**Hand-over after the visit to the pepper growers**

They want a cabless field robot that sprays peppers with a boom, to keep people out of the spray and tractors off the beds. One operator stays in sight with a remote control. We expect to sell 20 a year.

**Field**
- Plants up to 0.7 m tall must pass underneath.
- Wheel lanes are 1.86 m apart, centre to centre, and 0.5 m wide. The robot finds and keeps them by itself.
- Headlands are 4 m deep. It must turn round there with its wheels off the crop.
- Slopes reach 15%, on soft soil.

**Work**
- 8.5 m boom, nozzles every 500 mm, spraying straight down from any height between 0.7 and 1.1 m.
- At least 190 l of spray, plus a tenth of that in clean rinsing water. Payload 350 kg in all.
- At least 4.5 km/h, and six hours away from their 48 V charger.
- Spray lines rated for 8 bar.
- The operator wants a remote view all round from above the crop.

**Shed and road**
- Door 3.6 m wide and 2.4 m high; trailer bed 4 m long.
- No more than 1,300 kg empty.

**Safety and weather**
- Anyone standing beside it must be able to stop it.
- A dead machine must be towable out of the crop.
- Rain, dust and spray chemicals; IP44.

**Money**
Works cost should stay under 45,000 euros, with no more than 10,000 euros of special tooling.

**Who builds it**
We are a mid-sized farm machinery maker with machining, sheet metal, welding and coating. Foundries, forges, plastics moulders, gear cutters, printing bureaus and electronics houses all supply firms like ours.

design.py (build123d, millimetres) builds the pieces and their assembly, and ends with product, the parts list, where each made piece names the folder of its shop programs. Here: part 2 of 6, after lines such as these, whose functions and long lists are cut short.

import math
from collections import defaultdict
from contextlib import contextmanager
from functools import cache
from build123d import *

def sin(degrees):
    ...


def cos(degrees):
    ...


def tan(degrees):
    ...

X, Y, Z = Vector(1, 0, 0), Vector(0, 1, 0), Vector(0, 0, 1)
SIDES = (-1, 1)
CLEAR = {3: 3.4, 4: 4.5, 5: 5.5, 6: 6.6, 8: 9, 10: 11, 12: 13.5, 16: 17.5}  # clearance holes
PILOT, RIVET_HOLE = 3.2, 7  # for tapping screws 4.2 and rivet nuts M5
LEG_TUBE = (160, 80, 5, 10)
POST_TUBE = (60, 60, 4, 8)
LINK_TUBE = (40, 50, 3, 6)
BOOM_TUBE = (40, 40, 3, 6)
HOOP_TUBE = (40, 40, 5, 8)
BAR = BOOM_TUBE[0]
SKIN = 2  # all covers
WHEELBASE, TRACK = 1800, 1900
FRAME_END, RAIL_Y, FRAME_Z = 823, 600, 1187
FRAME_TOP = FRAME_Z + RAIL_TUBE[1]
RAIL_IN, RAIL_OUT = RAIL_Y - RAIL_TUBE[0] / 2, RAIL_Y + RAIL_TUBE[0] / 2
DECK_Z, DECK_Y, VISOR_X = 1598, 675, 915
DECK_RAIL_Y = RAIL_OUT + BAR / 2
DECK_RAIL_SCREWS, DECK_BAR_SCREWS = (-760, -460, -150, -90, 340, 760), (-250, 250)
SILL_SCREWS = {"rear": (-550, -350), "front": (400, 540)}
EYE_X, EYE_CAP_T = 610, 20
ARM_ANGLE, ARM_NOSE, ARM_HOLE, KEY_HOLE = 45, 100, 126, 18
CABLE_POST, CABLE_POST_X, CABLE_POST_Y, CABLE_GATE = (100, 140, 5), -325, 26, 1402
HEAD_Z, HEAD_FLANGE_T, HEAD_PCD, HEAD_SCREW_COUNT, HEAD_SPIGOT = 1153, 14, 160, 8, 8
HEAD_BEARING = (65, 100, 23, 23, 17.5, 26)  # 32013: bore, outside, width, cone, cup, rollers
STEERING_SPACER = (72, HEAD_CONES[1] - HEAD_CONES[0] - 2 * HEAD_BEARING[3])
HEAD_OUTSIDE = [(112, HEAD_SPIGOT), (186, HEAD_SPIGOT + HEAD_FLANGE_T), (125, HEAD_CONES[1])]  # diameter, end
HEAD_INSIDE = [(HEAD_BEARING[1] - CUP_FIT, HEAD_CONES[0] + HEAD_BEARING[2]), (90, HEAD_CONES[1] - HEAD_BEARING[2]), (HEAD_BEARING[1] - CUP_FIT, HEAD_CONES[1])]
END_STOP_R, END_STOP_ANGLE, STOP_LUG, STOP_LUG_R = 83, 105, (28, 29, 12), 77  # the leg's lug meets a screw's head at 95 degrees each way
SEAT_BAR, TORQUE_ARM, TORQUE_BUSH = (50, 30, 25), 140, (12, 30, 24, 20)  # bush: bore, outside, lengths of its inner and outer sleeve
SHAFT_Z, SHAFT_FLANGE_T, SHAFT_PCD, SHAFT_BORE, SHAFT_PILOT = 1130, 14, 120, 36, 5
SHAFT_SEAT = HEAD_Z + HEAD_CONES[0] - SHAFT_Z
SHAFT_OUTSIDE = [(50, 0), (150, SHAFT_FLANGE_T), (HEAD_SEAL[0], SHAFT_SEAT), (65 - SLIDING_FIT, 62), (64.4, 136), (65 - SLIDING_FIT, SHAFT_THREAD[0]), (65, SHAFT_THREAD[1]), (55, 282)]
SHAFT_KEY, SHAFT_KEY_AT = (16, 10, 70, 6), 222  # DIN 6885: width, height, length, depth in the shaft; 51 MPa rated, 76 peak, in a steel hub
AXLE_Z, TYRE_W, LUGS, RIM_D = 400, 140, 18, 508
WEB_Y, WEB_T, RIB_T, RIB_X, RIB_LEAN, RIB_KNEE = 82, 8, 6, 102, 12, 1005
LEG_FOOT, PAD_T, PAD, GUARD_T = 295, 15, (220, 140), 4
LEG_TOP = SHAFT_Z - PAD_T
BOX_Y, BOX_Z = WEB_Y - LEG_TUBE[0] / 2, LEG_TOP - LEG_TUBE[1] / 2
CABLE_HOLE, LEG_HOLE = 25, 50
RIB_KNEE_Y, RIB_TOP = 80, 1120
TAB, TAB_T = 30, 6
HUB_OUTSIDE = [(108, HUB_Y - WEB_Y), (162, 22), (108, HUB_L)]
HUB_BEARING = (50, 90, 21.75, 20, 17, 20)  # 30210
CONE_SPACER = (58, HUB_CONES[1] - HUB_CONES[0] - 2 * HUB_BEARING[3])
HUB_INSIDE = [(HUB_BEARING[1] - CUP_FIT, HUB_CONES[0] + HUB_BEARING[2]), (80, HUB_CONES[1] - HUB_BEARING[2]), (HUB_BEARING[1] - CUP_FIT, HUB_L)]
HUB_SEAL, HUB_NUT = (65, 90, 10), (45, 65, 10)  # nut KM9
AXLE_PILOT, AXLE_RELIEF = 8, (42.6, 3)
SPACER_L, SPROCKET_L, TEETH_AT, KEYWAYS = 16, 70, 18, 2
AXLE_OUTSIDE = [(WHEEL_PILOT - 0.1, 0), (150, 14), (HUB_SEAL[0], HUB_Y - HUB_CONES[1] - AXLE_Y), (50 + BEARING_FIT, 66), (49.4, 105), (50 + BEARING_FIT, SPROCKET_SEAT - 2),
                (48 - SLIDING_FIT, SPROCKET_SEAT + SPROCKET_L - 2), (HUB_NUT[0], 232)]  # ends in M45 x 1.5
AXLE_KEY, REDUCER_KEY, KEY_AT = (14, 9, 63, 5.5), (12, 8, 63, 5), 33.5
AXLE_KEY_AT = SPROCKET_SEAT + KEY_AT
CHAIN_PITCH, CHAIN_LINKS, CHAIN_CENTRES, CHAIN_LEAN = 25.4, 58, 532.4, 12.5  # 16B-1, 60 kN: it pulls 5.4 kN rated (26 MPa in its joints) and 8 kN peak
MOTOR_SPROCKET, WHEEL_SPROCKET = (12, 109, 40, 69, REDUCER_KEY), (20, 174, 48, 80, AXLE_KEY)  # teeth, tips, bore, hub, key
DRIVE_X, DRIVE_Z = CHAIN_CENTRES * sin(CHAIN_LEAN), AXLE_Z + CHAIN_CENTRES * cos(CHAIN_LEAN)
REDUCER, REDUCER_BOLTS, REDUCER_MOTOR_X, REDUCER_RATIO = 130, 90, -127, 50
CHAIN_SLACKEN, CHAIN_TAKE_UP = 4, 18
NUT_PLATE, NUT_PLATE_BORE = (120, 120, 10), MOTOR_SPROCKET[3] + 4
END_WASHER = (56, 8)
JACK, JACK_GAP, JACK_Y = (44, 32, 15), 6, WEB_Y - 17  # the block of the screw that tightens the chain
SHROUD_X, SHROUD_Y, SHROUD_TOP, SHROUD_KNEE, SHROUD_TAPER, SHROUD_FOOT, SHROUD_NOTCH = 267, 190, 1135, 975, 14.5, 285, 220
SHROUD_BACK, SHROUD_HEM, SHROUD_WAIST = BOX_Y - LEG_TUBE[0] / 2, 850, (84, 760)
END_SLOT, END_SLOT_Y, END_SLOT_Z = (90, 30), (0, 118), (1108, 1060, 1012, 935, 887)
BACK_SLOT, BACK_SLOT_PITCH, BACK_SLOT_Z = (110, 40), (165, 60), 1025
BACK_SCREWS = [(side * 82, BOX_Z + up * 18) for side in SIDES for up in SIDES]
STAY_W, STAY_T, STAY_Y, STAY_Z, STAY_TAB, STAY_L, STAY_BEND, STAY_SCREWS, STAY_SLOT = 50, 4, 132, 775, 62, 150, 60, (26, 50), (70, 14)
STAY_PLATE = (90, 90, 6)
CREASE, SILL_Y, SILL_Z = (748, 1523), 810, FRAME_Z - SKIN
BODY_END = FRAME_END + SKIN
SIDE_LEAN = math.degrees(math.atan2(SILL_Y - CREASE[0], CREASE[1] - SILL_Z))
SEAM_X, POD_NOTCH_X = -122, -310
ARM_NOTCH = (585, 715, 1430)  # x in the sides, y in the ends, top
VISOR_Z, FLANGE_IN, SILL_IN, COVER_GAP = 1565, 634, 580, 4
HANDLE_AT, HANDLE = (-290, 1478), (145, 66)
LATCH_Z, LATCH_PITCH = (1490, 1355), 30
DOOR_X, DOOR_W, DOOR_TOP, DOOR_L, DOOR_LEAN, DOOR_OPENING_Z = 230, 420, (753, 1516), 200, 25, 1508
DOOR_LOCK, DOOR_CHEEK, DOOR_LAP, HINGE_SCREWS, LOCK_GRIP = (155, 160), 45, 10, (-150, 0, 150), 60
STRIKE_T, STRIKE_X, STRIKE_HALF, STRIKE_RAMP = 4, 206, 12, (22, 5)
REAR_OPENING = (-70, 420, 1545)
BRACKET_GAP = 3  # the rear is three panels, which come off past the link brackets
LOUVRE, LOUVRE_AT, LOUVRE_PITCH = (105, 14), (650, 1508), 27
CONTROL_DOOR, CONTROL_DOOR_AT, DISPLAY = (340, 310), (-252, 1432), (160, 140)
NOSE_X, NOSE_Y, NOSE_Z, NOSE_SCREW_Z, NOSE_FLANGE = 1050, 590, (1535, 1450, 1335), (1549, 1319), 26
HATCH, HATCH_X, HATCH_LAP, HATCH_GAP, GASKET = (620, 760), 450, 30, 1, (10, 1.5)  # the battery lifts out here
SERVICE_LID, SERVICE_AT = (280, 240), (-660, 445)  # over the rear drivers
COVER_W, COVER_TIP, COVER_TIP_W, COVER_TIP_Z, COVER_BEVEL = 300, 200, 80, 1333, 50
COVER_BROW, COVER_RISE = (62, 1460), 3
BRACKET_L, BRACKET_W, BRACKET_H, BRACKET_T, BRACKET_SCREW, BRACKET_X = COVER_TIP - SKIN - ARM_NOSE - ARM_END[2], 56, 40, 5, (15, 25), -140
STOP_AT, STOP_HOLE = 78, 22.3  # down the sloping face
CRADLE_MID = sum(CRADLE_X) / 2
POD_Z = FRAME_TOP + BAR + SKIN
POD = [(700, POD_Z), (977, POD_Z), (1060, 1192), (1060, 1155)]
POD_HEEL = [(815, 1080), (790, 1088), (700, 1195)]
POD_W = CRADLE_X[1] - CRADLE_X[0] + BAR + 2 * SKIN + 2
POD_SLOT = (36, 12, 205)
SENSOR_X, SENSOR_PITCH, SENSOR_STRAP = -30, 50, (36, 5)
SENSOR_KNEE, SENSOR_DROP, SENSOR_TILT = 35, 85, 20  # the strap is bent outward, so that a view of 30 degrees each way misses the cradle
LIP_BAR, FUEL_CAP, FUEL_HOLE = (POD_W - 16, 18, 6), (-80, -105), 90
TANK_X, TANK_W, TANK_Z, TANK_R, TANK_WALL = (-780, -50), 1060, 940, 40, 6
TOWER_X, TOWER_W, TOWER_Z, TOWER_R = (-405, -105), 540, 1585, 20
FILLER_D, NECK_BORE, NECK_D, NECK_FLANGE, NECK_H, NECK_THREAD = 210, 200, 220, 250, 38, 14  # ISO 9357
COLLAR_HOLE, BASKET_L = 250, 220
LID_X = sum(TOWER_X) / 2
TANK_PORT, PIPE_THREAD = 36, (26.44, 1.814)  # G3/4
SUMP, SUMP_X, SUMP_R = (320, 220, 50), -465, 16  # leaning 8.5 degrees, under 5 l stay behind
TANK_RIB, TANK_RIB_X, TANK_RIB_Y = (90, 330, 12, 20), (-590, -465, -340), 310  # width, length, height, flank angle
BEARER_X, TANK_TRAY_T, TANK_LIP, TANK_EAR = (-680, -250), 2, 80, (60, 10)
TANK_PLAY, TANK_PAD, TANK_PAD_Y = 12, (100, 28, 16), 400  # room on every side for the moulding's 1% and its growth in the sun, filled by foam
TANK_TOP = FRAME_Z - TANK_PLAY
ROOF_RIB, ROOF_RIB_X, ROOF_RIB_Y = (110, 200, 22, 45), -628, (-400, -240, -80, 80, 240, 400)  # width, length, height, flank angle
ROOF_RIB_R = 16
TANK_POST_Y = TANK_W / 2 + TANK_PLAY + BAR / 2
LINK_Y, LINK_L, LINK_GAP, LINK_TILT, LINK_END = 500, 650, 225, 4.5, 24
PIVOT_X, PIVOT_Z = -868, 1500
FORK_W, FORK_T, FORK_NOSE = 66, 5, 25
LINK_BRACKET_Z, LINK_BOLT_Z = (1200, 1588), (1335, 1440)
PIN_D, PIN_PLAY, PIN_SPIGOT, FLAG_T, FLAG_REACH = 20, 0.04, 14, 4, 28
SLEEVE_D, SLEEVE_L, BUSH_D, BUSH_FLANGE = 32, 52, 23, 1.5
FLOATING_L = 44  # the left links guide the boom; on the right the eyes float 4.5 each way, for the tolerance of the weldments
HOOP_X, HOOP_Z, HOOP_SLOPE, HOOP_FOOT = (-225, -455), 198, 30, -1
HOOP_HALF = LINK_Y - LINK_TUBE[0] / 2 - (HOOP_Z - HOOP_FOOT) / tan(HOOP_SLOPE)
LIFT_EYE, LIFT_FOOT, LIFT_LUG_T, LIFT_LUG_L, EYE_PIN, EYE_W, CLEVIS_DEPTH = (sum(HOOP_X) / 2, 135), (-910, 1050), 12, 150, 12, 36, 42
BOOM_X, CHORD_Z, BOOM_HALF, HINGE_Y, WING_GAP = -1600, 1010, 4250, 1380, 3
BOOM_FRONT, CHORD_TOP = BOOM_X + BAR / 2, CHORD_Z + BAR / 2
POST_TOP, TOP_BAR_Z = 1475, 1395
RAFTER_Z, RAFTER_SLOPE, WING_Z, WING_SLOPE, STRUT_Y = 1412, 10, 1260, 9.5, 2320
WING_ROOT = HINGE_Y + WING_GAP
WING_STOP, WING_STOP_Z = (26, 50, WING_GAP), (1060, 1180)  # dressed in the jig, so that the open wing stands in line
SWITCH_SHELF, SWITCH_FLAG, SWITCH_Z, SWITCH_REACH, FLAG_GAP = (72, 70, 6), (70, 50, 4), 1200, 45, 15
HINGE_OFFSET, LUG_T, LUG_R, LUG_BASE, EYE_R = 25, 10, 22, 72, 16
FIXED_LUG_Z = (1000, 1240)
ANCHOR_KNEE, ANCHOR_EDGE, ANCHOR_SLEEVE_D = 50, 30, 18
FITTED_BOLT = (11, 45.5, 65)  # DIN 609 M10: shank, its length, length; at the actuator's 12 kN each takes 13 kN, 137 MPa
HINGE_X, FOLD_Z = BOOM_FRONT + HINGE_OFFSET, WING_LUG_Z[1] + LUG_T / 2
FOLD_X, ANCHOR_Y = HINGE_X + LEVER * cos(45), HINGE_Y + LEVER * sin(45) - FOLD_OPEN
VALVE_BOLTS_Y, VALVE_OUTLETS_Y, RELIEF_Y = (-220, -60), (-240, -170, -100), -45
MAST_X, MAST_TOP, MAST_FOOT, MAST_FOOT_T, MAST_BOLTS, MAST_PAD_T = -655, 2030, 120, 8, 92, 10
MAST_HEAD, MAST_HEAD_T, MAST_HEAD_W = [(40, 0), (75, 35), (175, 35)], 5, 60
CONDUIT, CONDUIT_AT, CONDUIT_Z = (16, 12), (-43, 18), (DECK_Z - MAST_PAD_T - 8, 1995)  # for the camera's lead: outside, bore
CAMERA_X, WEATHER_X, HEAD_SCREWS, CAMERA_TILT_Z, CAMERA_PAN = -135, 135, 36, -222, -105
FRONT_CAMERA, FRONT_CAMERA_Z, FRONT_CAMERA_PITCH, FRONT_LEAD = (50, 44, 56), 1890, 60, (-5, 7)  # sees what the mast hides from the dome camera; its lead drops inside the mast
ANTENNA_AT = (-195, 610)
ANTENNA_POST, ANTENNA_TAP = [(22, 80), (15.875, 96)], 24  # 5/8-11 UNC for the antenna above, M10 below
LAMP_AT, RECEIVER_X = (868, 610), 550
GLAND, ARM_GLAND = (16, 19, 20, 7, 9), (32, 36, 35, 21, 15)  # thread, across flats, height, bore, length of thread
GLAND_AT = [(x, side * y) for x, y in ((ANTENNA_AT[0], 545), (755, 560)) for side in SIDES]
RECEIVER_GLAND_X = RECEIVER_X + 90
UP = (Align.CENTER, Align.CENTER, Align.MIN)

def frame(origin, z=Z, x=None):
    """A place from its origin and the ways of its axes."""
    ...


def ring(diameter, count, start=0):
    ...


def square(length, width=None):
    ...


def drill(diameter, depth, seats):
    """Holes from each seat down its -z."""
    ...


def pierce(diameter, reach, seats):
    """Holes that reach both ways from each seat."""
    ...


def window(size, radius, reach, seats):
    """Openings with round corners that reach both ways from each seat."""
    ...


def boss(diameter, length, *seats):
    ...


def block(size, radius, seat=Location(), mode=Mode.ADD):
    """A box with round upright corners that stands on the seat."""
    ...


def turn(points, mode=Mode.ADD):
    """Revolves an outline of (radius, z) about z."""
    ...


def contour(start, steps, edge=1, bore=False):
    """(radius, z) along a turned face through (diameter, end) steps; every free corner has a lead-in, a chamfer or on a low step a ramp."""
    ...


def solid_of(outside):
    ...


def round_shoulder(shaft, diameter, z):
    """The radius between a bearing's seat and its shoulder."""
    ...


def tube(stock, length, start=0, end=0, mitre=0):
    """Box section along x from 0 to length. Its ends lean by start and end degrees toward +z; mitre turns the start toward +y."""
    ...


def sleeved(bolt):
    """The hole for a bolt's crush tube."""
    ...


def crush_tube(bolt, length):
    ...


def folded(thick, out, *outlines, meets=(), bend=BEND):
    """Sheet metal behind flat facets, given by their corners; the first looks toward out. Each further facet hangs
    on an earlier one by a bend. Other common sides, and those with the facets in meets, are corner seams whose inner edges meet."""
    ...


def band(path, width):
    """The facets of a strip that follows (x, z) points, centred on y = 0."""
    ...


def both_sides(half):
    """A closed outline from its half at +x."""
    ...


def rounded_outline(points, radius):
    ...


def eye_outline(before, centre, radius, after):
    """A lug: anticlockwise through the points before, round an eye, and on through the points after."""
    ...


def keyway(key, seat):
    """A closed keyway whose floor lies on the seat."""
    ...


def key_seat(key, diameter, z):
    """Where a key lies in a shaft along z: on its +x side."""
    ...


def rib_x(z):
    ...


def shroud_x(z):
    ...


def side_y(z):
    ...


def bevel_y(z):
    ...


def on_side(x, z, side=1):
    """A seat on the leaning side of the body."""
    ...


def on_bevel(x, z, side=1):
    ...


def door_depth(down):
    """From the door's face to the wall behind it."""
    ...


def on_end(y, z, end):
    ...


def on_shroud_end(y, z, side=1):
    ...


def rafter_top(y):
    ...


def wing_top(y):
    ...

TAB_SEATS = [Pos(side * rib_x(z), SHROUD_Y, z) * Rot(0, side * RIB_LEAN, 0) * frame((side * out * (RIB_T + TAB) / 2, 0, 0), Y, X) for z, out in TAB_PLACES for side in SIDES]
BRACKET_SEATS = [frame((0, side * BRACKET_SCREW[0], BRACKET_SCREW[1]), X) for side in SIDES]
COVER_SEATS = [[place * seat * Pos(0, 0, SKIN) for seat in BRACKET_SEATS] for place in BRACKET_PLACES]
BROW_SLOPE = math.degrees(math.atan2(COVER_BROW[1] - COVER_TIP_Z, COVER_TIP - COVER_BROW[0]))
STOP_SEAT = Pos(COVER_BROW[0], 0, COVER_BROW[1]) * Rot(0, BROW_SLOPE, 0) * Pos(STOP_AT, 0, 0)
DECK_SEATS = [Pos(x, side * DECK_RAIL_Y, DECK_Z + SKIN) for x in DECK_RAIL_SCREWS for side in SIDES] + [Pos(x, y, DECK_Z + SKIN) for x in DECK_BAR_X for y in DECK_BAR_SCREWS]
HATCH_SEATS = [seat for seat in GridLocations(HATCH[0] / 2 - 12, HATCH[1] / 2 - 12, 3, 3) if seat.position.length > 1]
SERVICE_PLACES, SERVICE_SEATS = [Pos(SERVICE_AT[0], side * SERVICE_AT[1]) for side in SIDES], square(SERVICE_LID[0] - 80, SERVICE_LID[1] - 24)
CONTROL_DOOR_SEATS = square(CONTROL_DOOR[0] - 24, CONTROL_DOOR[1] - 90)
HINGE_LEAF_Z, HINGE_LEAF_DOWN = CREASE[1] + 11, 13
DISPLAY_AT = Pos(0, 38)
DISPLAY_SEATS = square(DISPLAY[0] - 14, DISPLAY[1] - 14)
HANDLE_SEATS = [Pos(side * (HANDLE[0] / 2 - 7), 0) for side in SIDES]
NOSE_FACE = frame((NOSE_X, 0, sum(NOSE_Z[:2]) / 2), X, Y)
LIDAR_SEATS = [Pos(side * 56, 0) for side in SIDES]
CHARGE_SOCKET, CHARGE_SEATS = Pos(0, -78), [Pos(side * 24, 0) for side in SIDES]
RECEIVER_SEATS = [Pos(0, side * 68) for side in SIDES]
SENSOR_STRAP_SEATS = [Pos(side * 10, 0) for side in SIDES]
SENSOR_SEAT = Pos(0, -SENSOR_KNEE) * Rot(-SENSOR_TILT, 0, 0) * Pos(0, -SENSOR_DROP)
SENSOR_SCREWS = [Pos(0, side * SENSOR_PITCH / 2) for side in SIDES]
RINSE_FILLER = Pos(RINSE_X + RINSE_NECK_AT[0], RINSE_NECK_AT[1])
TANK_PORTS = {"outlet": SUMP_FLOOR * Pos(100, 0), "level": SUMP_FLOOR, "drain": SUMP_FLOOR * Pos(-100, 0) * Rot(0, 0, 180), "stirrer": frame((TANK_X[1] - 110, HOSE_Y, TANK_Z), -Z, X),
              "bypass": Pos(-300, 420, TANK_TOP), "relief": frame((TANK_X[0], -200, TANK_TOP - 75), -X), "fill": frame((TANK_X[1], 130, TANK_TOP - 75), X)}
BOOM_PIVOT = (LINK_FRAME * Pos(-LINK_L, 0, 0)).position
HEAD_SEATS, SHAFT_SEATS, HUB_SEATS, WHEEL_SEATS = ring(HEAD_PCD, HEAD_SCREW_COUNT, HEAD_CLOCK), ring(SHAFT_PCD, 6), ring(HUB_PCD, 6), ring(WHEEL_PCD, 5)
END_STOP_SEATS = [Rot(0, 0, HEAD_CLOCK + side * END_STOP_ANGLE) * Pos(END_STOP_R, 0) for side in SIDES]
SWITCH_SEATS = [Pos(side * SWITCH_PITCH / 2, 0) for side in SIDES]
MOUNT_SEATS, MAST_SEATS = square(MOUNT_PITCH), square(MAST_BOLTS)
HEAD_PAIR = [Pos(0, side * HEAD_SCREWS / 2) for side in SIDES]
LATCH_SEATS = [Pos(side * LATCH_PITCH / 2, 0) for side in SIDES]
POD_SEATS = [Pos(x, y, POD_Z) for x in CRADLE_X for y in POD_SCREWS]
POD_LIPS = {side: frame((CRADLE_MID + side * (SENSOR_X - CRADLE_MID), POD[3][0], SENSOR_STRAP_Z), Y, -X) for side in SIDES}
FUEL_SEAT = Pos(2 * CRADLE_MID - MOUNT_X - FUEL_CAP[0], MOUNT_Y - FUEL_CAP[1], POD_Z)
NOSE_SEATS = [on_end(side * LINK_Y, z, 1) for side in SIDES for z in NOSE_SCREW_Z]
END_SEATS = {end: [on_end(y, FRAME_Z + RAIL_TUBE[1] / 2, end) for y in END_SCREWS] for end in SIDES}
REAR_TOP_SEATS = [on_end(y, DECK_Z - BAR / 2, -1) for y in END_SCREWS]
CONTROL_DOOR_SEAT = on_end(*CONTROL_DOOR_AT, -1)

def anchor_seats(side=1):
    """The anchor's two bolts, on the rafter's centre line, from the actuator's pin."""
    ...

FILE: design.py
@cache
def make_gearbox_bar():
    """Takes the bolt of the gearbox's torque arm."""
    with BuildPart() as bar:
        Box(*SEAT_BAR, align=UP)
        pierce(TORQUE_BUSH[0], SEAT_BAR[2], [Location()])
    return bar.part


@cache
def make_cable_post():
    """Its two glands grip the cables of a corner; x across the arm, y up from it."""
    with BuildPart() as post:
        block(CABLE_POST, 3, Pos(0, CABLE_POST[1] / 2))
        pierce(ARM_GLAND[0] + 0.3, CABLE_POST[2], [Pos(side * CABLE_POST_Y, CABLE_GATE - FRAME_TOP) for side in SIDES])
    return post.part


@cache
def make_cover_bracket():
    with BuildPart() as bracket:
        add(folded(BRACKET_T, -Z, *band([(-BRACKET_L, 0), (0, 0), (0, BRACKET_H)], BRACKET_W)))
        pierce(5, BRACKET_T, BRACKET_SEATS)
    return bracket.part


@cache
def make_steering_housing():
    with BuildPart() as housing:
        turn(contour(0, HEAD_OUTSIDE) + contour(0, HEAD_INSIDE, bore=True)[::-1])
        pierce(10, HEAD_FLANGE_T, [Pos(0, 0, HEAD_SPIGOT) * seat for seat in HEAD_SEATS + END_STOP_SEATS])
    return housing.part


@cache
def make_steering_shaft():
    with BuildPart() as shaft:
        turn(contour(-SHAFT_PILOT, SHAFT_OUTSIDE) + contour(-SHAFT_PILOT, [(SHAFT_BORE, SHAFT_OUTSIDE[-1][1])], bore=True)[::-1])
        round_shoulder(shaft, SHAFT_OUTSIDE[3][0], SHAFT_SEAT)
        pierce(CLEAR[10], SHAFT_FLANGE_T, SHAFT_SEATS)
        keyway(SHAFT_KEY, key_seat(SHAFT_KEY, SHAFT_OUTSIDE[-1][0], SHAFT_KEY_AT))
    return shaft.part


# ---------------------------------------------------------------- legs

def between_ribs(z):
    return rib_x(z) - RIB_T / 2 / cos(RIB_LEAN)


@cache
def make_leg_box():
    half = between_ribs(BOX_Z)
    with BuildPart() as box:
        add(tube(LEG_TUBE, 2 * half, -RIB_LEAN, RIB_LEAN))
        pierce(LEG_HOLE, LEG_TUBE[1], [Pos(half, -BOX_Y)])  # the cables drop straight through
        pierce(5, 2 * LEG_TUBE[2], [frame((half + x, -LEG_TUBE[0] / 2, z - BOX_Z), Y) for x, z in BACK_SCREWS])
    return box.part


@cache
def make_leg_web():
    """x and y are the leg's x and z."""
    top, drive = LEG_TOP - 2 * LEG_TUBE[3], Pos(DRIVE_X, DRIVE_Z)
    along_chain, travel = Rot(0, 0, 90 - CHAIN_LEAN) * Pos((CHAIN_TAKE_UP - CHAIN_SLACKEN) / 2, 0), CHAIN_TAKE_UP + CHAIN_SLACKEN
    with BuildPart() as web:
        with BuildSketch():
            Polygon(*both_sides([(between_ribs(z), z) for z in (LEG_FOOT, top)]), align=None)
        extrude(amount=WEB_T)
        pierce(HUB_OUTSIDE[0][0] + 0.4, WEB_T, [Pos(0, AXLE_Z)])
        pierce(CLEAR[10], WEB_T, [Pos(0, AXLE_Z) * seat for seat in HUB_SEATS])
        window((CLEAR[10] + travel, CLEAR[10]), CLEAR[10], WEB_T, [drive * seat * along_chain for seat in square(REDUCER_BOLTS)])
        window((54 + travel, 54), 54, WEB_T, [drive * along_chain])
    return web.part


@cache
def make_leg_rib():
    """x is the leg's y; y runs up the leaning rib from the axle's height."""
    inner, outer, box = SHROUD_BACK + SKIN, SHROUD_Y - SKIN, LEG_TOP - LEG_TUBE[1]
    corners = [(RIB_KNEE_Y, LEG_FOOT), (outer, LEG_FOOT), (outer, RIB_TOP), (inner, RIB_TOP), (inner, box - 4), (RIB_KNEE_Y - 27, box - 4), (RIB_KNEE_Y, RIB_KNEE)]
    with BuildPart() as rib:
        extrude(rounded_outline([(y, (z - AXLE_Z) / cos(RIB_LEAN)) for y, z in corners], 2), amount=RIB_T, dir=Z)
    return rib.part


@cache
def make_leg_pad():
    with BuildPart() as pad:
        block((*PAD, PAD_T), 12, Pos(0, BOX_Y))
        pierce(SHAFT_OUTSIDE[0][0] + 0.4, PAD_T, [Location()])
        pierce(10, PAD_T, SHAFT_SEATS)
    return pad.part


@cache
def make_stop_lug():
    """Stands on the leg's pad; x outward from the steering axis, y up."""
    with BuildPart() as lug:
        block(STOP_LUG, 1, Pos(STOP_LUG_R + STOP_LUG[0] / 2, STOP_LUG[1] / 2))
    return lug.part


@cache
def make_chain_guard():
    """Shuts the chain's case from below, against weeds and fingers."""
    near, far = WEB_Y + WEB_T, SHROUD_Y - SKIN - 2
    with BuildPart() as guard:
        block((2 * between_ribs(LEG_FOOT) - 1, far - near, GUARD_T), 2, Pos(0, (near + far) / 2))
    return guard.part


@cache
def make_jack_block():
    with BuildPart() as plate:
        block(JACK, 2, Pos(0, WEB_Y - JACK[1] / 2 - JACK_Y))
        pierce(12, JACK[2], [Location()])
    return plate.part


@cache
def make_nut_plate():
    """Lies under the chain and slides with the reducer, whose four bolts come through case and web from the open, inboard side."""
    with BuildPart() as plate:
        block(NUT_PLATE, 10)
        pierce(NUT_PLATE_BORE, NUT_PLATE[2], [Location()])
        pierce(10, NUT_PLATE[2], square(REDUCER_BOLTS))
    return plate.part


@cache
def make_shroud_tab():
    with BuildPart() as tab:
        block((TAB, TAB, TAB_T), 2)
        pierce(6, TAB_T, [Location()])
    return tab.part


@cache
def make_hub_housing():
    with BuildPart() as housing:
        turn(contour(0, HUB_OUTSIDE) + contour(0, HUB_INSIDE, bore=True)[::-1])
        drill(10, HUB_OUTSIDE[1][1] - HUB_OUTSIDE[0][1], [Pos(0, 0, HUB_OUTSIDE[1][1]) * seat for seat in HUB_SEATS])
    return housing.part


@cache
def make_axle():
    shoulder, inner, outer = AXLE_OUTSIDE[-2][1], AXLE_RELIEF[0] / 2, HUB_NUT[0] / 2 + 0.4
    with BuildPart() as axle:
        turn(solid_of(contour(-AXLE_PILOT, AXLE_OUTSIDE)))
        round_shoulder(axle, AXLE_OUTSIDE[3][0], AXLE_OUTSIDE[2][1])
        turn([(inner, shoulder), (outer, shoulder), (outer, shoulder + AXLE_RELIEF[1]), (inner, shoulder + AXLE_RELIEF[1])], Mode.SUBTRACT)
        pierce(12, AXLE_OUTSIDE[1][1], WHEEL_SEATS)
        for half_turn in ring(0, KEYWAYS):
            keyway(AXLE_KEY, half_turn * key_seat(AXLE_KEY, WHEEL_SPROCKET[2], AXLE_KEY_AT))
    return axle.part


def shaft_sleeve(shaft, outside, length):
    with BuildPart() as spacer:
        turn(contour(0, [(outside, length)]) + contour(0, [(shaft + 0.1, length)], 0.5, True)[::-1])
    return spacer.part


@cache
def make_axle_spacer():
    """Lies between cone and sprocket, and is the track of the outer seal."""
    return shaft_sleeve(HUB_BEARING[0], HUB_SEAL[0], SPACER_L)


@cache
def make_cone_spacer():
    """Ground to the length that sets its hub's bearings, so that the nut clamps sprocket and cones solid."""
    return shaft_sleeve(HUB_BEARING[0], *CONE_SPACER)


@cache
def make_steering_spacer():
    """Ground to the length that sets its head's bearings; the nut clamps the cones, which are a sliding fit, against it."""
    return shaft_sleeve(HEAD_BEARING[0], *STEERING_SPACER)


@cache
def make_end_washer():
    """Holds the motor's sprocket on its shaft."""
    with BuildPart() as washer:
        boss(*END_WASHER, Location())
        pierce(CLEAR[16], END_WASHER[1], [Location()])
    return washer.part


def shroud_facets():
    """Face, lid, and the upper and lower facet of each end."""
    edge = [(shroud_x(z), z) for z in (SHROUD_TOP, SHROUD_KNEE, SHROUD_FOOT)]
    face = [(x, SHROUD_Y, z) for x, z in both_sides(edge)]
    lid = [(x, y, SHROUD_TOP) for x, y in both_sides([(SHROUD_X, SHROUD_Y), (SHROUD_X, SHROUD_BACK)])]
    upper = [(SHROUD_Y, SHROUD_TOP), (SHROUD_Y, SHROUD_KNEE), (SHROUD_BACK, SHROUD_KNEE), (SHROUD_BACK, SHROUD_TOP)]
    lower = [(SHROUD_Y, SHROUD_KNEE), (SHROUD_Y, SHROUD_FOOT), (SHROUD_WAIST[0], SHROUD_FOOT), SHROUD_WAIST, (SHROUD_BACK, SHROUD_HEM), (SHROUD_BACK, SHROUD_KNEE)]
    return face, lid, {side: [[(side * shroud_x(z), y, z) for y, z in facet] for facet in (upper, lower)] for side in SIDES}


@cache
def make_shroud_face():
    face, lid, ends = shroud_facets()
    with BuildPart() as shroud:
        add(folded(SKIN, Y, face, lid, meets=ends[-1] + ends[1]))
        window((2 * SHROUD_NOTCH, SHROUD_NOTCH), SHROUD_NOTCH, SKIN, [Pos(0, -SHROUD_NOTCH / 2, SHROUD_TOP) * Rot(0, 0, 90)])
        pierce(CLEAR[6], SKIN, TAB_SEATS)
    return shroud.part


def shroud_end(side):
    face, lid, ends = shroud_facets()
    with BuildPart() as end:
        add(folded(SKIN, X * side, *ends[side], meets=[face, lid]))
        window(END_SLOT, 10, SKIN, [on_shroud_end(y, z, side) for y in END_SLOT_Y for z in END_SLOT_Z])
        pierce(CLEAR[6], SKIN, [on_shroud_end(STAY_Y, STAY_Z, side) * Pos(0, up) for up in STAY_SCREWS])
    return end.part


@cache
def make_shroud_end_left():
    return shroud_end(1)


@cache
def make_shroud_end_right():
    with BuildPart() as end:
        mirror(make_shroud_end_left(), Plane.YZ)
    return end.part


@cache
def make_shroud_back():
    """x and y are the leg's x and z."""
    with BuildPart() as panel:
        extrude(rounded_outline(both_sides([(shroud_x(z), z) for z in (SHROUD_HEM, SHROUD_KNEE, SHROUD_TOP)]), 3), amount=SKIN, dir=Z)
        window(BACK_SLOT, BACK_SLOT[1], SKIN, [Pos(0, BACK_SLOT_Z) * seat for seat in GridLocations(*BACK_SLOT_PITCH, 3, 3)])
        pierce(CLEAR[5], SKIN, [Pos(x, z) for x, z in BACK_SCREWS])
    return panel.part


@cache
def make_stay():
    """The slotted stay for a wheel scraper or crop shield."""
    with BuildPart() as stay:
        add(folded(STAY_T, -Z, *band([(STAY_TAB, 0), (0, 0), (-STAY_L * cos(STAY_BEND), STAY_L * sin(STAY_BEND))], STAY_W)))
        pierce(CLEAR[6], STAY_T, [Pos(up, 0) for up in STAY_SCREWS])
        window(STAY_SLOT, STAY_SLOT[1], STAY_T, [Rot(0, STAY_BEND, 0) * Pos(20 + STAY_SLOT[0] / 2 - STAY_L, 0)])
    return stay.part


@cache
def make_stay_plate():
    """Spreads a knock on the stay over the shroud."""
    with BuildPart() as plate:
        block(STAY_PLATE, 8, Pos(STAY_TAB - STAY_PLATE[0] / 2, 0))
        pierce(6, STAY_PLATE[2], [Pos(up, 0) for up in STAY_SCREWS])
    return plate.part


# ---------------------------------------------------------------- covers

def cover_facets():
    """Top, bevels and walls of the front left arm's cover, and tip, cheeks and brow of its nose, in the arm's frame."""
    half, flat = COVER_W / 2, COVER_W / 2 - COVER_BEVEL
    shoulder = COVER_BROW[0] + COVER_BEVEL / (tan(BROW_SLOPE) - tan(COVER_RISE))
    end = (BODY_END - WHEELBASE / 2) / cos(ARM_ANGLE)

    def roof(x, y):
        return x, y, COVER_BROW[1] + (COVER_BROW[0] - x) * tan(COVER_RISE) - max(abs(y) - flat, 0)

    def side(z):
        return (side_y(z) - TRACK / 2) / sin(ARM_ANGLE)

    def root(y, z):
        return min(side(z) - y, end + y) + COVER_GAP

    def roof_root(y):
        return roof(root(y, roof(root(y, COVER_BROW[1]), y)[2]), y)

    top = [roof(COVER_BROW[0], flat), roof_root(flat), roof_root((side(roof_root(0)[2]) - end) / 2), roof_root(-flat), roof(COVER_BROW[0], -flat)]
    bevels = [[roof(COVER_BROW[0], s * flat), roof(shoulder, s * half), roof_root(s * half), roof_root(s * flat)] for s in SIDES]
    walls = [[roof(shoulder, s * half), (shoulder, s * half, SILL_Z), (root(s * half, SILL_Z), s * half, SILL_Z), roof_root(s * half)] for s in SIDES]
    tip = [(COVER_TIP, y, z) for y, z in both_sides([(COVER_TIP_W / 2, SILL_Z), (COVER_TIP_W / 2, COVER_TIP_Z)])]
    cheeks = [[(COVER_TIP, s * COVER_TIP_W / 2, SILL_Z), (COVER_TIP, s * COVER_TIP_W / 2, COVER_TIP_Z), roof(shoulder, s * half), (shoulder, s * half, SILL_Z)] for s in SIDES]
    rim = [(COVER_TIP, COVER_TIP_W / 2, COVER_TIP_Z), roof(shoulder, half), roof(COVER_BROW[0], flat)]
    return [top, *bevels, *walls], [tip, *cheeks, rim + [(x, -y, z) for x, y, z in reversed(rim)]]


@cache
def make_arm_cover_left():
    hood, nose = cover_facets()
    with BuildPart() as cover:
        add(folded(SKIN, Z, *hood, meets=nose[1:]))
        pierce(CLEAR[5], SKIN, COVER_SEATS[1] + COVER_SEATS[2])
    return cover.part


@cache
def make_arm_cover_right():
    with BuildPart() as cover:
        mirror(make_arm_cover_left(), Plane.XZ)
    return cover.part


@cache
def make_arm_nose():
    hood, nose = cover_facets()
    with BuildPart() as cover:
        add(folded(SKIN, X, *nose, meets=hood))
        pierce(CLEAR[5], SKIN, COVER_SEATS[0])
        pierce(STOP_HOLE, SKIN, [STOP_SEAT])
    return cover.part


def side_panel(wall, bevel, span, sill, sill_screws):
    """A left side panel from the (x, z) corners of its wall and bevel, and the x spans of its top and bottom flange."""
    def flange(ends, outer, inner, z):
        return [(ends[0], outer, z), (ends[1], outer, z), (ends[1], inner, z), (ends[0], inner, z)]
    with BuildPart() as panel:
        add(folded(SKIN, Y, [(x, side_y(z), z) for x, z in wall], [(x, bevel_y(z), z) for x, z in bevel], flange(span, DECK_Y, FLANGE_IN, DECK_Z), flange(sill, SILL_Y, SILL_IN, SILL_Z)))
        pierce(CLEAR[5], SKIN, [Pos(x, DECK_RAIL_Y, DECK_Z) for x in DECK_RAIL_SCREWS if span[0] < x < span[1]] + [Pos(x, RAIL_Y, SILL_Z) for x in sill_screws])
        pierce(PILOT, SKIN, [on_side(SEAM_X, z) * seat for z in LATCH_Z for seat in LATCH_SEATS if span[0] < SEAM_X + seat.position.X < span[1]])
    return panel.part


@cache
def make_rear_side_left():
    start, end, notch, pod = -FRAME_END, SEAM_X - 1, -ARM_NOTCH[0], POD_Z + SKIN
    wall = [(start, CREASE[1]), (end, CREASE[1]), (end, pod), (POD_NOTCH_X, pod), (POD_NOTCH_X, SILL_Z), (notch, SILL_Z), (notch, ARM_NOTCH[2]), (start, ARM_NOTCH[2])]
    bevel = [(start, CREASE[1]), (end, CREASE[1]), (end, DECK_Z), (start, DECK_Z)]
    with BuildPart() as panel:
        add(side_panel(wall, bevel, (start, end), (notch, POD_NOTCH_X), SILL_SCREWS["rear"]))
        window((HANDLE[0] - 28, HANDLE[1] - 14), 6, SKIN, [on_side(*HANDLE_AT)])
        pierce(PILOT, SKIN, [on_side(*HANDLE_AT) * seat for seat in HANDLE_SEATS])
    return panel.part


@cache
def make_rear_side_right():
    with BuildPart() as panel:
        mirror(make_rear_side_left(), Plane.XZ)
    return panel.part


@cache
def make_front_side_left():
    start, end, notch, pod, pod_end = SEAM_X + 1, FRAME_END, ARM_NOTCH[0], POD_Z + SKIN, CRADLE_MID + POD_W / 2 + 1
    door = [DOOR_X + side * (DOOR_W / 2 - DOOR_LAP) for side in SIDES]
    wall = [(start, CREASE[1]), (end, CREASE[1]), (end, ARM_NOTCH[2]), (notch, ARM_NOTCH[2]), (notch, SILL_Z), (pod_end, SILL_Z), (pod_end, pod),
            (door[1], pod), (door[1], DOOR_OPENING_Z), (door[0], DOOR_OPENING_Z), (door[0], pod), (start, pod)]
    bevel = [(start, CREASE[1]), (end, CREASE[1]), (end, VISOR_Z + 2 * SKIN), (VISOR_X - 6 * SKIN, DECK_Z), (start, DECK_Z)]
    with BuildPart() as panel:
        add(side_panel(wall, bevel, (start, end), (pod_end, notch), SILL_SCREWS["front"]))
        pierce(PILOT, SKIN, [on_bevel(DOOR_X + x, HINGE_LEAF_Z) for x in HINGE_SCREWS])
    return panel.part


@cache
def make_front_side_right():
    with BuildPart() as panel:
        mirror(make_front_side_left(), Plane.XZ)
    return panel.part


@cache
def make_side_door():
    """x along its top edge, -y down its face, -z inward; its cheeks land on the wall."""
    half, foot = DOOR_W / 2, DOOR_L - 23
    face = [(x, y, 0) for x, y in both_sides([(half, 0), (half, -DOOR_L)])]
    cheeks = [[(side * half, y, z) for y, z in ((-DOOR_CHEEK, 0), (-DOOR_L, 0), (-foot, -door_depth(foot)), (-DOOR_CHEEK, -door_depth(DOOR_CHEEK)))] for side in SIDES]
    with BuildPart() as door:
        add(folded(SKIN, Z, face, *cheeks))
        pierce(PILOT, SKIN, [Pos(x, -HINGE_LEAF_DOWN) for x in HINGE_SCREWS])
        with BuildSketch():
            with Locations(*[(side * DOOR_LOCK[0], -DOOR_LOCK[1]) for side in SIDES]):
                Circle(19.2 / 2)
            with Locations((0, -DOOR_LOCK[1])):
                Rectangle(DOOR_W, 16.2, mode=Mode.INTERSECT)  # the locks' two flats
        extrude(amount=-SKIN, mode=Mode.SUBTRACT)
    return door.part


@cache
def make_lock_strike():
    """Stands on edge inside the wall, square to the lock's axis, behind a ramp; x up the door from the lock, y outward from the door's face."""
    def wall(x):
        return x, -door_depth(DOOR_LOCK[1] - x) - SKIN / cos(DOOR_LEAN - SIDE_LEAN)
    lead = STRIKE_HALF + STRIKE_RAMP[0]
    with BuildPart() as strike:
        with BuildSketch():
            Polygon((-STRIKE_HALF, -LOCK_GRIP), (STRIKE_HALF, -LOCK_GRIP), (lead, STRIKE_RAMP[1] - LOCK_GRIP), wall(lead), wall(-STRIKE_HALF), align=None)
        extrude(amount=STRIKE_T / 2, both=True)
    return strike.part


def pod_facets():
    """Top, slope and lip of the left pod, and its two cheeks."""
    ends = [CRADLE_MID + side * POD_W / 2 for side in SIDES]
    return [[(ends[0], *p), (ends[0], *q), (ends[1], *q), (ends[1], *p)] for p, q in zip(POD, POD[1:])], [[(x, *p) for p in POD + POD_HEEL] for x in ends]


@cache
def make_pod():
    skin, cheeks = pod_facets()
    with BuildPart() as pod:
        add(folded(SKIN, Z, *skin, meets=cheeks))
        pierce(CLEAR[5], SKIN, POD_SEATS)
        window(POD_SLOT[:2], 3, SKIN, [frame((CRADLE_MID + side * POD_SLOT[2], POD[2][0], POD[2][1] - 13), Y, X) for side in SIDES])
        pierce(CLEAR[5], SKIN, [lip * seat for lip in POD_LIPS.values() for seat in SENSOR_STRAP_SEATS])
        pierce(FUEL_HOLE, SKIN, [FUEL_SEAT])
    return pod.part


@cache
def make_lip_bar():
    """Lies behind the pod's lip and takes the sensor strap's screws."""
    with BuildPart() as bar:
        block(LIP_BAR, 3)
        pierce(5, LIP_BAR[2], [Pos(side * (SENSOR_X - CRADLE_MID), 0) * seat for side in SIDES for seat in SENSOR_STRAP_SEATS])
    return bar.part


@cache
def make_pod_cheek():
    skin, cheeks = pod_facets()
    with BuildPart() as cheek:
        add(folded(SKIN, -X, cheeks[0], meets=skin))
    return cheek.part


@cache
def make_sensor_strap():
    """x across it, y up, z outward, from its two screws on the pod's lip."""
    width, thick = SENSOR_STRAP
    path = [Vector(0, 8), Vector(0, -SENSOR_KNEE), (SENSOR_SEAT * Pos(0, -SENSOR_PITCH / 2 - 10)).position]
    with BuildPart() as strap:
        add(folded(thick, -Z, *[[p - X * width / 2, q - X * width / 2, q + X * width / 2, p + X * width / 2] for p, q in zip(path, path[1:])]))
        pierce(CLEAR[5], thick, SENSOR_STRAP_SEATS)
        pierce(CLEAR[4], thick, [SENSOR_SEAT * seat for seat in SENSOR_SCREWS])
    return strap.part

def end_outline(top):
    """(y, z) of the left half of an end panel, from its top down."""
    return [(bevel_y(top), top), CREASE, (side_y(ARM_NOTCH[2]), ARM_NOTCH[2]), ARM_NOTCH[1:], (ARM_NOTCH[1], SILL_Z)]


@cache
def make_rear_panel():
    (right, left, top), edge = REAR_OPENING, LINK_Y - FORK_W / 2 - BRACKET_GAP
    outline = [(edge, DECK_Z), (edge, SILL_Z), (left, SILL_Z), (left, top), (right, top), (right, SILL_Z), (-edge, SILL_Z), (-edge, DECK_Z)]
    with BuildPart() as panel:
        add(folded(SKIN, -X, [(-BODY_END, y, z) for y, z in outline]))
        window((CONTROL_DOOR[0] - 60, CONTROL_DOOR[1] - 90), 10, SKIN, [CONTROL_DOOR_SEAT])
        pierce(PILOT, SKIN, [CONTROL_DOOR_SEAT * seat for seat in CONTROL_DOOR_SEATS])
        pierce(CLEAR[5], SKIN, END_SEATS[-1] + REAR_TOP_SEATS)
    return panel.part


@cache
def make_rear_corner():
    """The left one; the right one is the same sheet turned over."""
    edge = LINK_Y + FORK_W / 2 + BRACKET_GAP
    with BuildPart() as panel:
        add(folded(SKIN, -X, [(-BODY_END, y, z) for y, z in end_outline(DECK_Z) + [(edge, SILL_Z), (edge, DECK_Z)]]))
        window(LOUVRE, LOUVRE[1], SKIN, [on_end(*LOUVRE_AT, -1) * seat for seat in GridLocations(0, LOUVRE_PITCH, 1, 4)])
        pierce(CLEAR[5], SKIN, END_SEATS[-1] + REAR_TOP_SEATS)
    return panel.part


@cache
def make_control_door():
    with BuildPart() as door:
        block((*CONTROL_DOOR, SKIN), 6)
        pierce(CLEAR[4], SKIN, CONTROL_DOOR_SEATS)
        window((DISPLAY[0] - 28, DISPLAY[1] - 28), 3, SKIN, [DISPLAY_AT])
        pierce(30.5, SKIN, [CHARGE_SOCKET])
        pierce(PILOT, SKIN, [DISPLAY_AT * seat for seat in DISPLAY_SEATS] + [CHARGE_SOCKET * seat for seat in CHARGE_SEATS])
    return door.part


@cache
def make_front_panel():
    top = DECK_Z - SKIN
    reach = BODY_END + (VISOR_X - BODY_END) * (top - VISOR_Z) / (DECK_Z - VISOR_Z)
    visor = [(BODY_END, bevel_y(VISOR_Z), VISOR_Z), (reach, bevel_y(top), top)]
    with BuildPart() as panel:
        add(folded(SKIN, X, [(BODY_END, y, z) for y, z in both_sides(end_outline(VISOR_Z))], visor + [(x, -y, z) for x, y, z in reversed(visor)]))
        pierce(CLEAR[5], SKIN, NOSE_SEATS + END_SEATS[1])
        pierce(CABLE_HOLE, SKIN, [on_end(0, NOSE_FACE.position.Z, 1)])
    return panel.part


NOSE_PATH = [(BODY_END + SKIN, NOSE_Z[0]), (NOSE_X, NOSE_Z[0]), (NOSE_X, NOSE_Z[1]), (BODY_END + SKIN, NOSE_Z[2])]
NOSE_ENDS = [[(x, side * NOSE_Y, z) for x, z in NOSE_PATH] for side in SIDES]


NOSE_FACETS = band([(BODY_END + SKIN, NOSE_Z[0] + NOSE_FLANGE), *NOSE_PATH, (BODY_END + SKIN, NOSE_Z[2] - NOSE_FLANGE)], 2 * (NOSE_Y - SKIN))


@cache
def make_nose():
    with BuildPart() as nose:
        add(folded(SKIN, X, *NOSE_FACETS[:3], meets=NOSE_FACETS[3:4]))
        pierce(CLEAR[5], SKIN, NOSE_SEATS)
        pierce(CABLE_HOLE, SKIN, [NOSE_FACE])
        pierce(PILOT, SKIN, [NOSE_FACE * seat for seat in LIDAR_SEATS])
    return nose.part


@cache
def make_nose_floor():
    with BuildPart() as floor:
        add(folded(SKIN, -Z, *NOSE_FACETS[3:], meets=NOSE_FACETS[2:3]))
        pierce(CLEAR[5], SKIN, NOSE_SEATS)
    return floor.part


@cache
def make_nose_end():
    with BuildPart() as end:
        add(folded(SKIN, -Y, NOSE_ENDS[0], meets=band(NOSE_PATH, 2 * NOSE_Y)))
    return end.part


@cache
def make_deck():
    with BuildPart() as deck:
        block((BODY_END + VISOR_X, 2 * DECK_Y, SKIN), 3, Pos((VISOR_X - BODY_END) / 2, 0))
        pierce(CLEAR[5], SKIN, [Pos(0, 0, -DECK_Z - SKIN) * seat for seat in DECK_SEATS])
        pierce(CLEAR[16], SKIN, square(2 * EYE_X, 2 * RAIL_Y))
        pierce(CLEAR[8], SKIN, [Pos(MAST_X, 0) * seat for seat in MAST_SEATS] + [Pos(LAMP_AT[0], side * LAMP_AT[1]) for side in SIDES])
        pierce(CLEAR[10], SKIN, [Pos(ANTENNA_AT[0], side * ANTENNA_AT[1]) for side in SIDES])
        pierce(GLAND[0] + 0.3, SKIN, [Pos(*at) for at in GLAND_AT])
        pierce(CABLE_HOLE, SKIN, [Pos(MAST_X, 0)])
        pierce(CONDUIT[0] + 0.5, SKIN, [Pos(MAST_X, 0) * Pos(*CONDUIT_AT)])
        pierce(COLLAR_HOLE, SKIN, [Pos(LID_X, 0)])
        pierce(FUEL_HOLE, SKIN, [RINSE_FILLER])
        window([size - 2 * HATCH_LAP for size in HATCH], 20, SKIN, [Pos(HATCH_X, 0)])
        pierce(RIVET_HOLE, SKIN, [Pos(HATCH_X, 0) * seat for seat in HATCH_SEATS])
        window([size - 2 * HATCH_LAP for size in SERVICE_LID], 20, SKIN, SERVICE_PLACES)
        pierce(RIVET_HOLE, SKIN, [place * seat for place in SERVICE_PLACES for seat in SERVICE_SEATS])
    return deck.part


@cache
def make_hatch():
    with BuildPart() as hatch:
        block((*HATCH, SKIN), 10)
        pierce(CLEAR[5], SKIN, HATCH_SEATS)
        pierce(PILOT, SKIN, [Pos(RECEIVER_X - HATCH_X, 0) * seat for seat in RECEIVER_SEATS])
        pierce(GLAND[0] + 0.3, SKIN, [Pos(RECEIVER_GLAND_X - HATCH_X, 0)])
    return hatch.part


@cache
def make_service_lid():
    with BuildPart() as lid:
        block((*SERVICE_LID, SKIN), 10)
        pierce(CLEAR[5], SKIN, SERVICE_SEATS)
    return lid.part


# ---------------------------------------------------------------- mast and antenna posts

@cache
def make_mast():
    with BuildPart() as mast:
        add(tube(POST_TUBE, MAST_TOP - DECK_Z - SKIN - MAST_FOOT_T))
        face = Pos(FRONT_CAMERA_Z - DECK_Z - SKIN - MAST_FOOT_T, 0, POST_TUBE[1] / 2)
        pierce(CABLE_HOLE, 2 * POST_TUBE[2], [face])
        pierce(RIVET_HOLE, 2 * POST_TUBE[2], [face * Pos(side * FRONT_CAMERA_PITCH / 2, 0) for side in SIDES])
    return mast.part


@cache
def make_mast_foot():
    with BuildPart() as foot:
        block((MAST_FOOT, MAST_FOOT, MAST_FOOT_T), 10)
        pierce(CLEAR[8], MAST_FOOT_T, MAST_SEATS)
        pierce(CABLE_HOLE, MAST_FOOT_T, [Location()])
        pierce(CONDUIT[0] + 0.5, MAST_FOOT_T, [Pos(*CONDUIT_AT)])
    return foot.part


@cache
def make_mast_head():
    ends = [Pos(x, 0, MAST_HEAD[-1][1]) for x in (CAMERA_X, WEATHER_X)]
    with BuildPart() as head:
        add(folded(MAST_HEAD_T, -Z, *band([(-x, z) for x, z in reversed(MAST_HEAD)] + MAST_HEAD, MAST_HEAD_W)))
        pierce(CLEAR[5], MAST_HEAD_T, [end * seat for end in ends for seat in HEAD_PAIR])
        pierce(12, MAST_HEAD_T, ends)
        pierce(CABLE_HOLE, MAST_HEAD_T, [Location()])
    return head.part


@cache
def make_mast_gusset():
    (knee, _), side = MAST_HEAD[0], POST_TUBE[0] / 2
    with BuildPart() as gusset:
        with BuildSketch():
            Polygon((side, -75), (knee + 36, 20), (knee + 28, 28), (knee, 0), (side, 0), align=None)
        extrude(amount=MAST_HEAD_T)
    return gusset.part


@cache
def make_antenna_post():
    with BuildPart() as post:
        turn(solid_of(contour(0, ANTENNA_POST)))
        pierce(10, ANTENNA_TAP, [Location()])
    return post.part


# ---------------------------------------------------------------- tank

def tank_body(inset):
    """The tank's shape, so much inside its skin."""
    with BuildPart() as body:
        with Locations((sum(TANK_X) / 2, 0, (TANK_Z + TANK_TOP) / 2)):
            Box(TANK_X[1] - TANK_X[0] - 2 * inset, TANK_W - 2 * inset, TANK_TOP - TANK_Z - 2 * inset)
        fillet(body.edges(), TANK_R - inset)
        (width, length, rise, flank), shift = TANK_RIB, inset * tan(TANK_RIB[3] / 2)
        with BuildSketch(Plane.XY.offset(TANK_Z + inset)):
            with Locations(*[(x, side * TANK_RIB_Y) for x in TANK_RIB_X for side in SIDES]):
                SlotOverall(length + 2 * shift, width + 2 * shift, rotation=90)
        extrude(amount=rise, taper=90 - flank, mode=Mode.SUBTRACT)
        (width, length, rise, flank), shift = ROOF_RIB, inset * tan(ROOF_RIB[3] / 2)
        with BuildSketch(Plane.XY.offset(TANK_TOP - inset)):
            with Locations(*[(ROOF_RIB_X, y) for y in ROOF_RIB_Y]):
                SlotOverall(length - 2 * shift, width - 2 * shift)
        extrude(amount=rise, taper=90 - flank)
        for z, radius in ((TANK_TOP - inset, ROOF_RIB_R - TANK_WALL + inset), (TANK_TOP - inset + rise, ROOF_RIB_R - inset)):
            level = body.edges().filter_by_position(Axis.Z, z - 0.1, z + 0.1)
            fillet(level.filter_by(lambda edge: abs(edge.center().X - ROOF_RIB_X) < length / 2 + 5 and abs(edge.center().Y) < ROOF_RIB_Y[-1] + width / 2 + 5), radius)
        tower = (LID_X, TANK_TOP - inset, TOWER_X[1] - TOWER_X[0], TOWER_W, TOWER_Z - TANK_TOP, TOWER_R)
        sump = (SUMP_X, TANK_Z + inset, *SUMP[:2], -SUMP[2], SUMP_R)
        for x, z, along, across, height, radius in (tower, sump):
            block((along - 2 * inset, across - 2 * inset, height), TANK_R - inset, Pos(x, 0, z))
            foot = body.edges().filter_by_position(Axis.Z, z - 0.1, z + 0.1).filter_by(lambda edge: abs(edge.center().Y) < across / 2 - inset + 1 and abs(edge.center().X - x) < along / 2 - inset + 1)
            fillet(foot, radius - TANK_WALL + inset)
            fillet(body.edges().filter_by_position(Axis.Z, z + height - 0.1, z + height + 0.1), radius - inset)
    return body.part


@cache
def make_tank():
    with BuildPart() as tank:
        add(tank_body(0))
        add(tank_body(TANK_WALL), mode=Mode.SUBTRACT)
        pierce(FILLER_D, 2 * TANK_WALL, [Pos(LID_X, 0, TOWER_Z)])
        pierce(TANK_PORT, 2 * TANK_WALL, TANK_PORTS.values())
    return tank.part


@cache
def make_tank_tray():
    """Carries the tank's floor round the sump; its lips hold the tank fore and aft."""
    rear, front = TANK_X[0] - TANK_PLAY, TANK_X[1] + TANK_PLAY
    with BuildPart() as plate:
        add(folded(TANK_TRAY_T, X, *band([(rear, TANK_Z + TANK_LIP), (rear, TANK_Z), (front, TANK_Z), (front, TANK_Z + TANK_LIP)], TANK_W - TANK_R)))
        pierce(TANK_PORT + 50, TANK_TRAY_T, [TANK_PORTS["stirrer"]])
        window([size + 2 * (SUMP_R + TANK_PLAY - TANK_WALL) for size in SUMP[:2]], TANK_R, TANK_TRAY_T, [Pos(SUMP_X, 0, TANK_Z)])
    return plate.part


@cache
def make_tank_bearer():
    with BuildPart() as bar:
        add(tube(BOOM_TUBE, 2 * TANK_POST_Y + BAR))
    return bar.part


@cache
def make_tank_post():
    with BuildPart() as post:
        add(tube(BOOM_TUBE, FRAME_Z - TANK_EAR[1] - TANK_Z + TANK_TRAY_T))
    return post.part


@cache
def make_tank_ear():
    """y runs outward from its bolt."""
    inner = TANK_POST_Y - BAR / 2
    with BuildPart() as ear:
        block((TANK_EAR[0], RAIL_OUT - inner, TANK_EAR[1]), 6, Pos(0, (RAIL_OUT + inner) / 2 - RAIL_Y))
        pierce(CLEAR[10], TANK_EAR[1], [Location()])
    return ear.part


# ---------------------------------------------------------------- lift

def cheek(outline, pins, keeper):
    """One side of a fork, x from the fork's seat: pin holes, and a tapped hole for each pin's flag at keeper from it."""
    with BuildPart() as plate:
        extrude(outline, amount=FORK_T, dir=Z)
        pierce(PIN_D, FORK_T, pins)
        pierce(5, FORK_T, [place * keeper for place in pins])
    return plate.part


@cache
def make_bracket_back():
    """x across, y is the height above the ground."""
    low, high = LINK_BRACKET_Z
    with BuildPart() as plate:
        block((FORK_W, high - low, FORK_T), 1, Pos(0, (low + high) / 2))
        pierce(CLEAR[12], FORK_T, [Pos(0, z) for z in LINK_BOLT_Z])
    return plate.part


@cache
def make_bracket_cheek():
    (low, high), reach, lower = LINK_BRACKET_Z, -FRAME_END - PIVOT_X, PIVOT_Z - LINK_GAP
    nose, waist = reach + FORK_NOSE, reach - 8
    with BuildSketch() as outline:
        Polygon((FORK_T, low), (waist, low), (nose, lower - 30), (nose, lower + 40), (waist, lower + 75), (waist, PIVOT_Z - 65), (nose, PIVOT_Z - 30), (nose, PIVOT_Z + 40), (waist, high), (FORK_T, high), align=None)
        fillet(outline.vertices().filter_by_position(Axis.X, waist, nose), 15)
    return cheek(outline.sketch, [Pos(reach, z) for z in (lower, PIVOT_Z)], Pos(0, FLAG_REACH))


@cache
def make_clevis_back():
    with BuildPart() as plate:
        block((FORK_W, 2 * FORK_NOSE, FORK_T), 1)
    return plate.part


@cache
def make_clevis_cheek():
    reach = BOOM_PIVOT.X - BOOM_FRONT
    return cheek(eye_outline([(FORK_T, -FORK_NOSE)], (reach, 0), FORK_NOSE, [(FORK_T, FORK_NOSE)]), [Pos(reach, 0)], Pos(-FLAG_REACH, 0))


@cache
def make_link():
    with BuildPart() as link:
        add(tube(LINK_TUBE, LINK_L + 2 * LINK_END))
        pierce(SLEEVE_D + 0.2, LINK_TUBE[0], [frame((LINK_END + x, 0, 0), Y) for x in (0, LINK_L)])
    return link.part


def bush_sleeve(length):
    with BuildPart() as sleeve:
        turn(contour(0, [(SLEEVE_D, length)], 0.5) + contour(0, [(BUSH_D, length)], 0.5, True)[::-1])
    return sleeve.part


@cache
def make_link_sleeve():
    return bush_sleeve(SLEEVE_L)


@cache
def make_floating_sleeve():
    return bush_sleeve(FLOATING_L)


def pin(length):
    """Hangs from z = 0; its spigot is welded in the flag."""
    with BuildPart() as shank:
        turn(solid_of(contour(-length, [(PIN_D - PIN_PLAY, 0), (PIN_SPIGOT, FLAG_T)])))
    return shank.part


@cache
def make_link_pin():
    return pin(FORK_W + 3)


@cache
def make_wing_pin():
    return pin(FIXED_LUG_Z[1] - FIXED_LUG_Z[0] + LUG_T + 5)


@cache
def make_pin_flag():
    with BuildPart() as flag:
        with BuildSketch():
            with Locations((FLAG_REACH / 2 - 2, 0)):
                SlotOverall(FLAG_REACH + 24, 26)
        extrude(amount=FLAG_T)
        pierce(PIN_SPIGOT + 0.3, FLAG_T, [Location()])
        pierce(CLEAR[5], FLAG_T, [Pos(FLAG_REACH, 0)])
    return flag.part


@cache
def make_hoop_leg():
    with BuildPart() as leg:
        add(tube(HOOP_TUBE, (HOOP_Z - HOOP_FOOT) / sin(HOOP_SLOPE), HOOP_SLOPE, HOOP_SLOPE / 2))
    return leg.part


@cache
def make_hoop_top():
    with BuildPart() as top:
        add(tube(HOOP_TUBE, 2 * HOOP_HALF, -HOOP_SLOPE / 2, HOOP_SLOPE / 2))
    return top.part


@cache
def make_hoop_tie():
    with BuildPart() as tie:
        add(tube(BOOM_TUBE, HOOP_X[0] - HOOP_X[1] - BAR))
    return tie.part


@cache
def make_lift_lug():
    """Hangs under the tie; x and y are the links' x and z from the rod's pin."""
    top, half = HOOP_Z - BAR / 2 - LIFT_EYE[1], LIFT_LUG_L / 2
    with BuildPart() as lug:
        extrude(eye_outline([(-half, top), (-half, top - 8)], (0, 0), LUG_R, [(half, top - 8), (half, top)]), amount=LIFT_LUG_T, dir=Z)
        pierce(EYE_PIN + 0.1, LIFT_LUG_T, [Location()])
    return lug.part


# ---------------------------------------------------------------- boom

@cache
def make_centre_chord():
    with BuildPart() as chord:
        add(tube(BOOM_TUBE, 2 * HINGE_Y))
    return chord.part


@cache
def make_boom_post():
    with BuildPart() as post:
        add(tube(BOOM_TUBE, POST_TOP - CHORD_TOP))
    return post.part


@cache
def make_top_bar():
    half = LINK_Y - BAR / 2
    with BuildPart() as bar:
        add(tube(BOOM_TUBE, 2 * half))
        pierce(sleeved(8), BAR, [frame((half + y, 0, 0), Y) for y in VALVE_BOLTS_Y])
    return bar.part


@cache
def make_boom_sleeve():
    return crush_tube(8, BAR)


RAFTER_FRAME = Pos(0, LINK_Y + BAR / 2, RAFTER_Z - BAR / 2 / cos(RAFTER_SLOPE)) * Rot(0, 0, 90) * Rot(0, RAFTER_SLOPE, 0)
WING_TOP_FRAME = Pos(0, WING_ROOT, WING_Z - BAR / 2 / cos(WING_SLOPE)) * Rot(0, 0, 90) * Rot(0, WING_SLOPE, 0)


@cache
def make_rafter():
    with BuildPart() as rafter:
        add(tube(BOOM_TUBE, (HINGE_Y - LINK_Y - BAR / 2) / cos(RAFTER_SLOPE), -RAFTER_SLOPE, -RAFTER_SLOPE))
        pierce(ANCHOR_SLEEVE_D + 0.2, BAR, [RAFTER_FRAME.inverse() * Pos(0, ANCHOR_Y, FOLD_Z) * seat for seat in anchor_seats()])
    return rafter.part


@cache
def make_anchor_sleeve():
    """Welded into both walls of the rafter and dressed flush, then reamed together with the anchor."""
    with BuildPart() as sleeve:
        Cylinder(ANCHOR_SLEEVE_D / 2, BAR)
        pierce(FITTED_BOLT[0], BAR, [Location()])
    return sleeve.part


def rafter_under(y):
    return rafter_top(y) - BAR / cos(RAFTER_SLOPE)


def wing_under(y):
    return wing_top(y) - BAR / cos(WING_SLOPE)


@cache
def make_hinge_post():
    with BuildPart() as post:
        add(tube(BOOM_TUBE, rafter_under(HINGE_Y - BAR / 2) - CHORD_TOP, end=-RAFTER_SLOPE))
    return post.part


@cache
def make_wing_chord():
    with BuildPart() as chord:
        add(tube(BOOM_TUBE, BOOM_HALF - WING_ROOT))
    return chord.part


@cache
def make_wing_post():
    with BuildPart() as post:
        add(tube(BOOM_TUBE, wing_under(WING_ROOT + BAR / 2) - CHORD_TOP, end=-WING_SLOPE))
    return post.part


@cache
def make_wing_stop():
    """The actuator presses the open wing's post onto two of these, so that a push from ahead goes post to post."""
    with BuildPart() as pad:
        block(WING_STOP, 3)
    return pad.part


@cache
def make_switch_shelf():
    """x along the boom and y toward the hinge post, from the switch's middle."""
    with BuildPart() as shelf:
        block(SWITCH_SHELF, 3, Pos(0, SWITCH_REACH - SWITCH_SHELF[1] / 2))
        pierce(5, SWITCH_SHELF[2], SWITCH_SEATS)
    return shelf.part


@cache
def make_switch_flag():
    with BuildPart() as flag:
        block(SWITCH_FLAG, 3)
    return flag.part
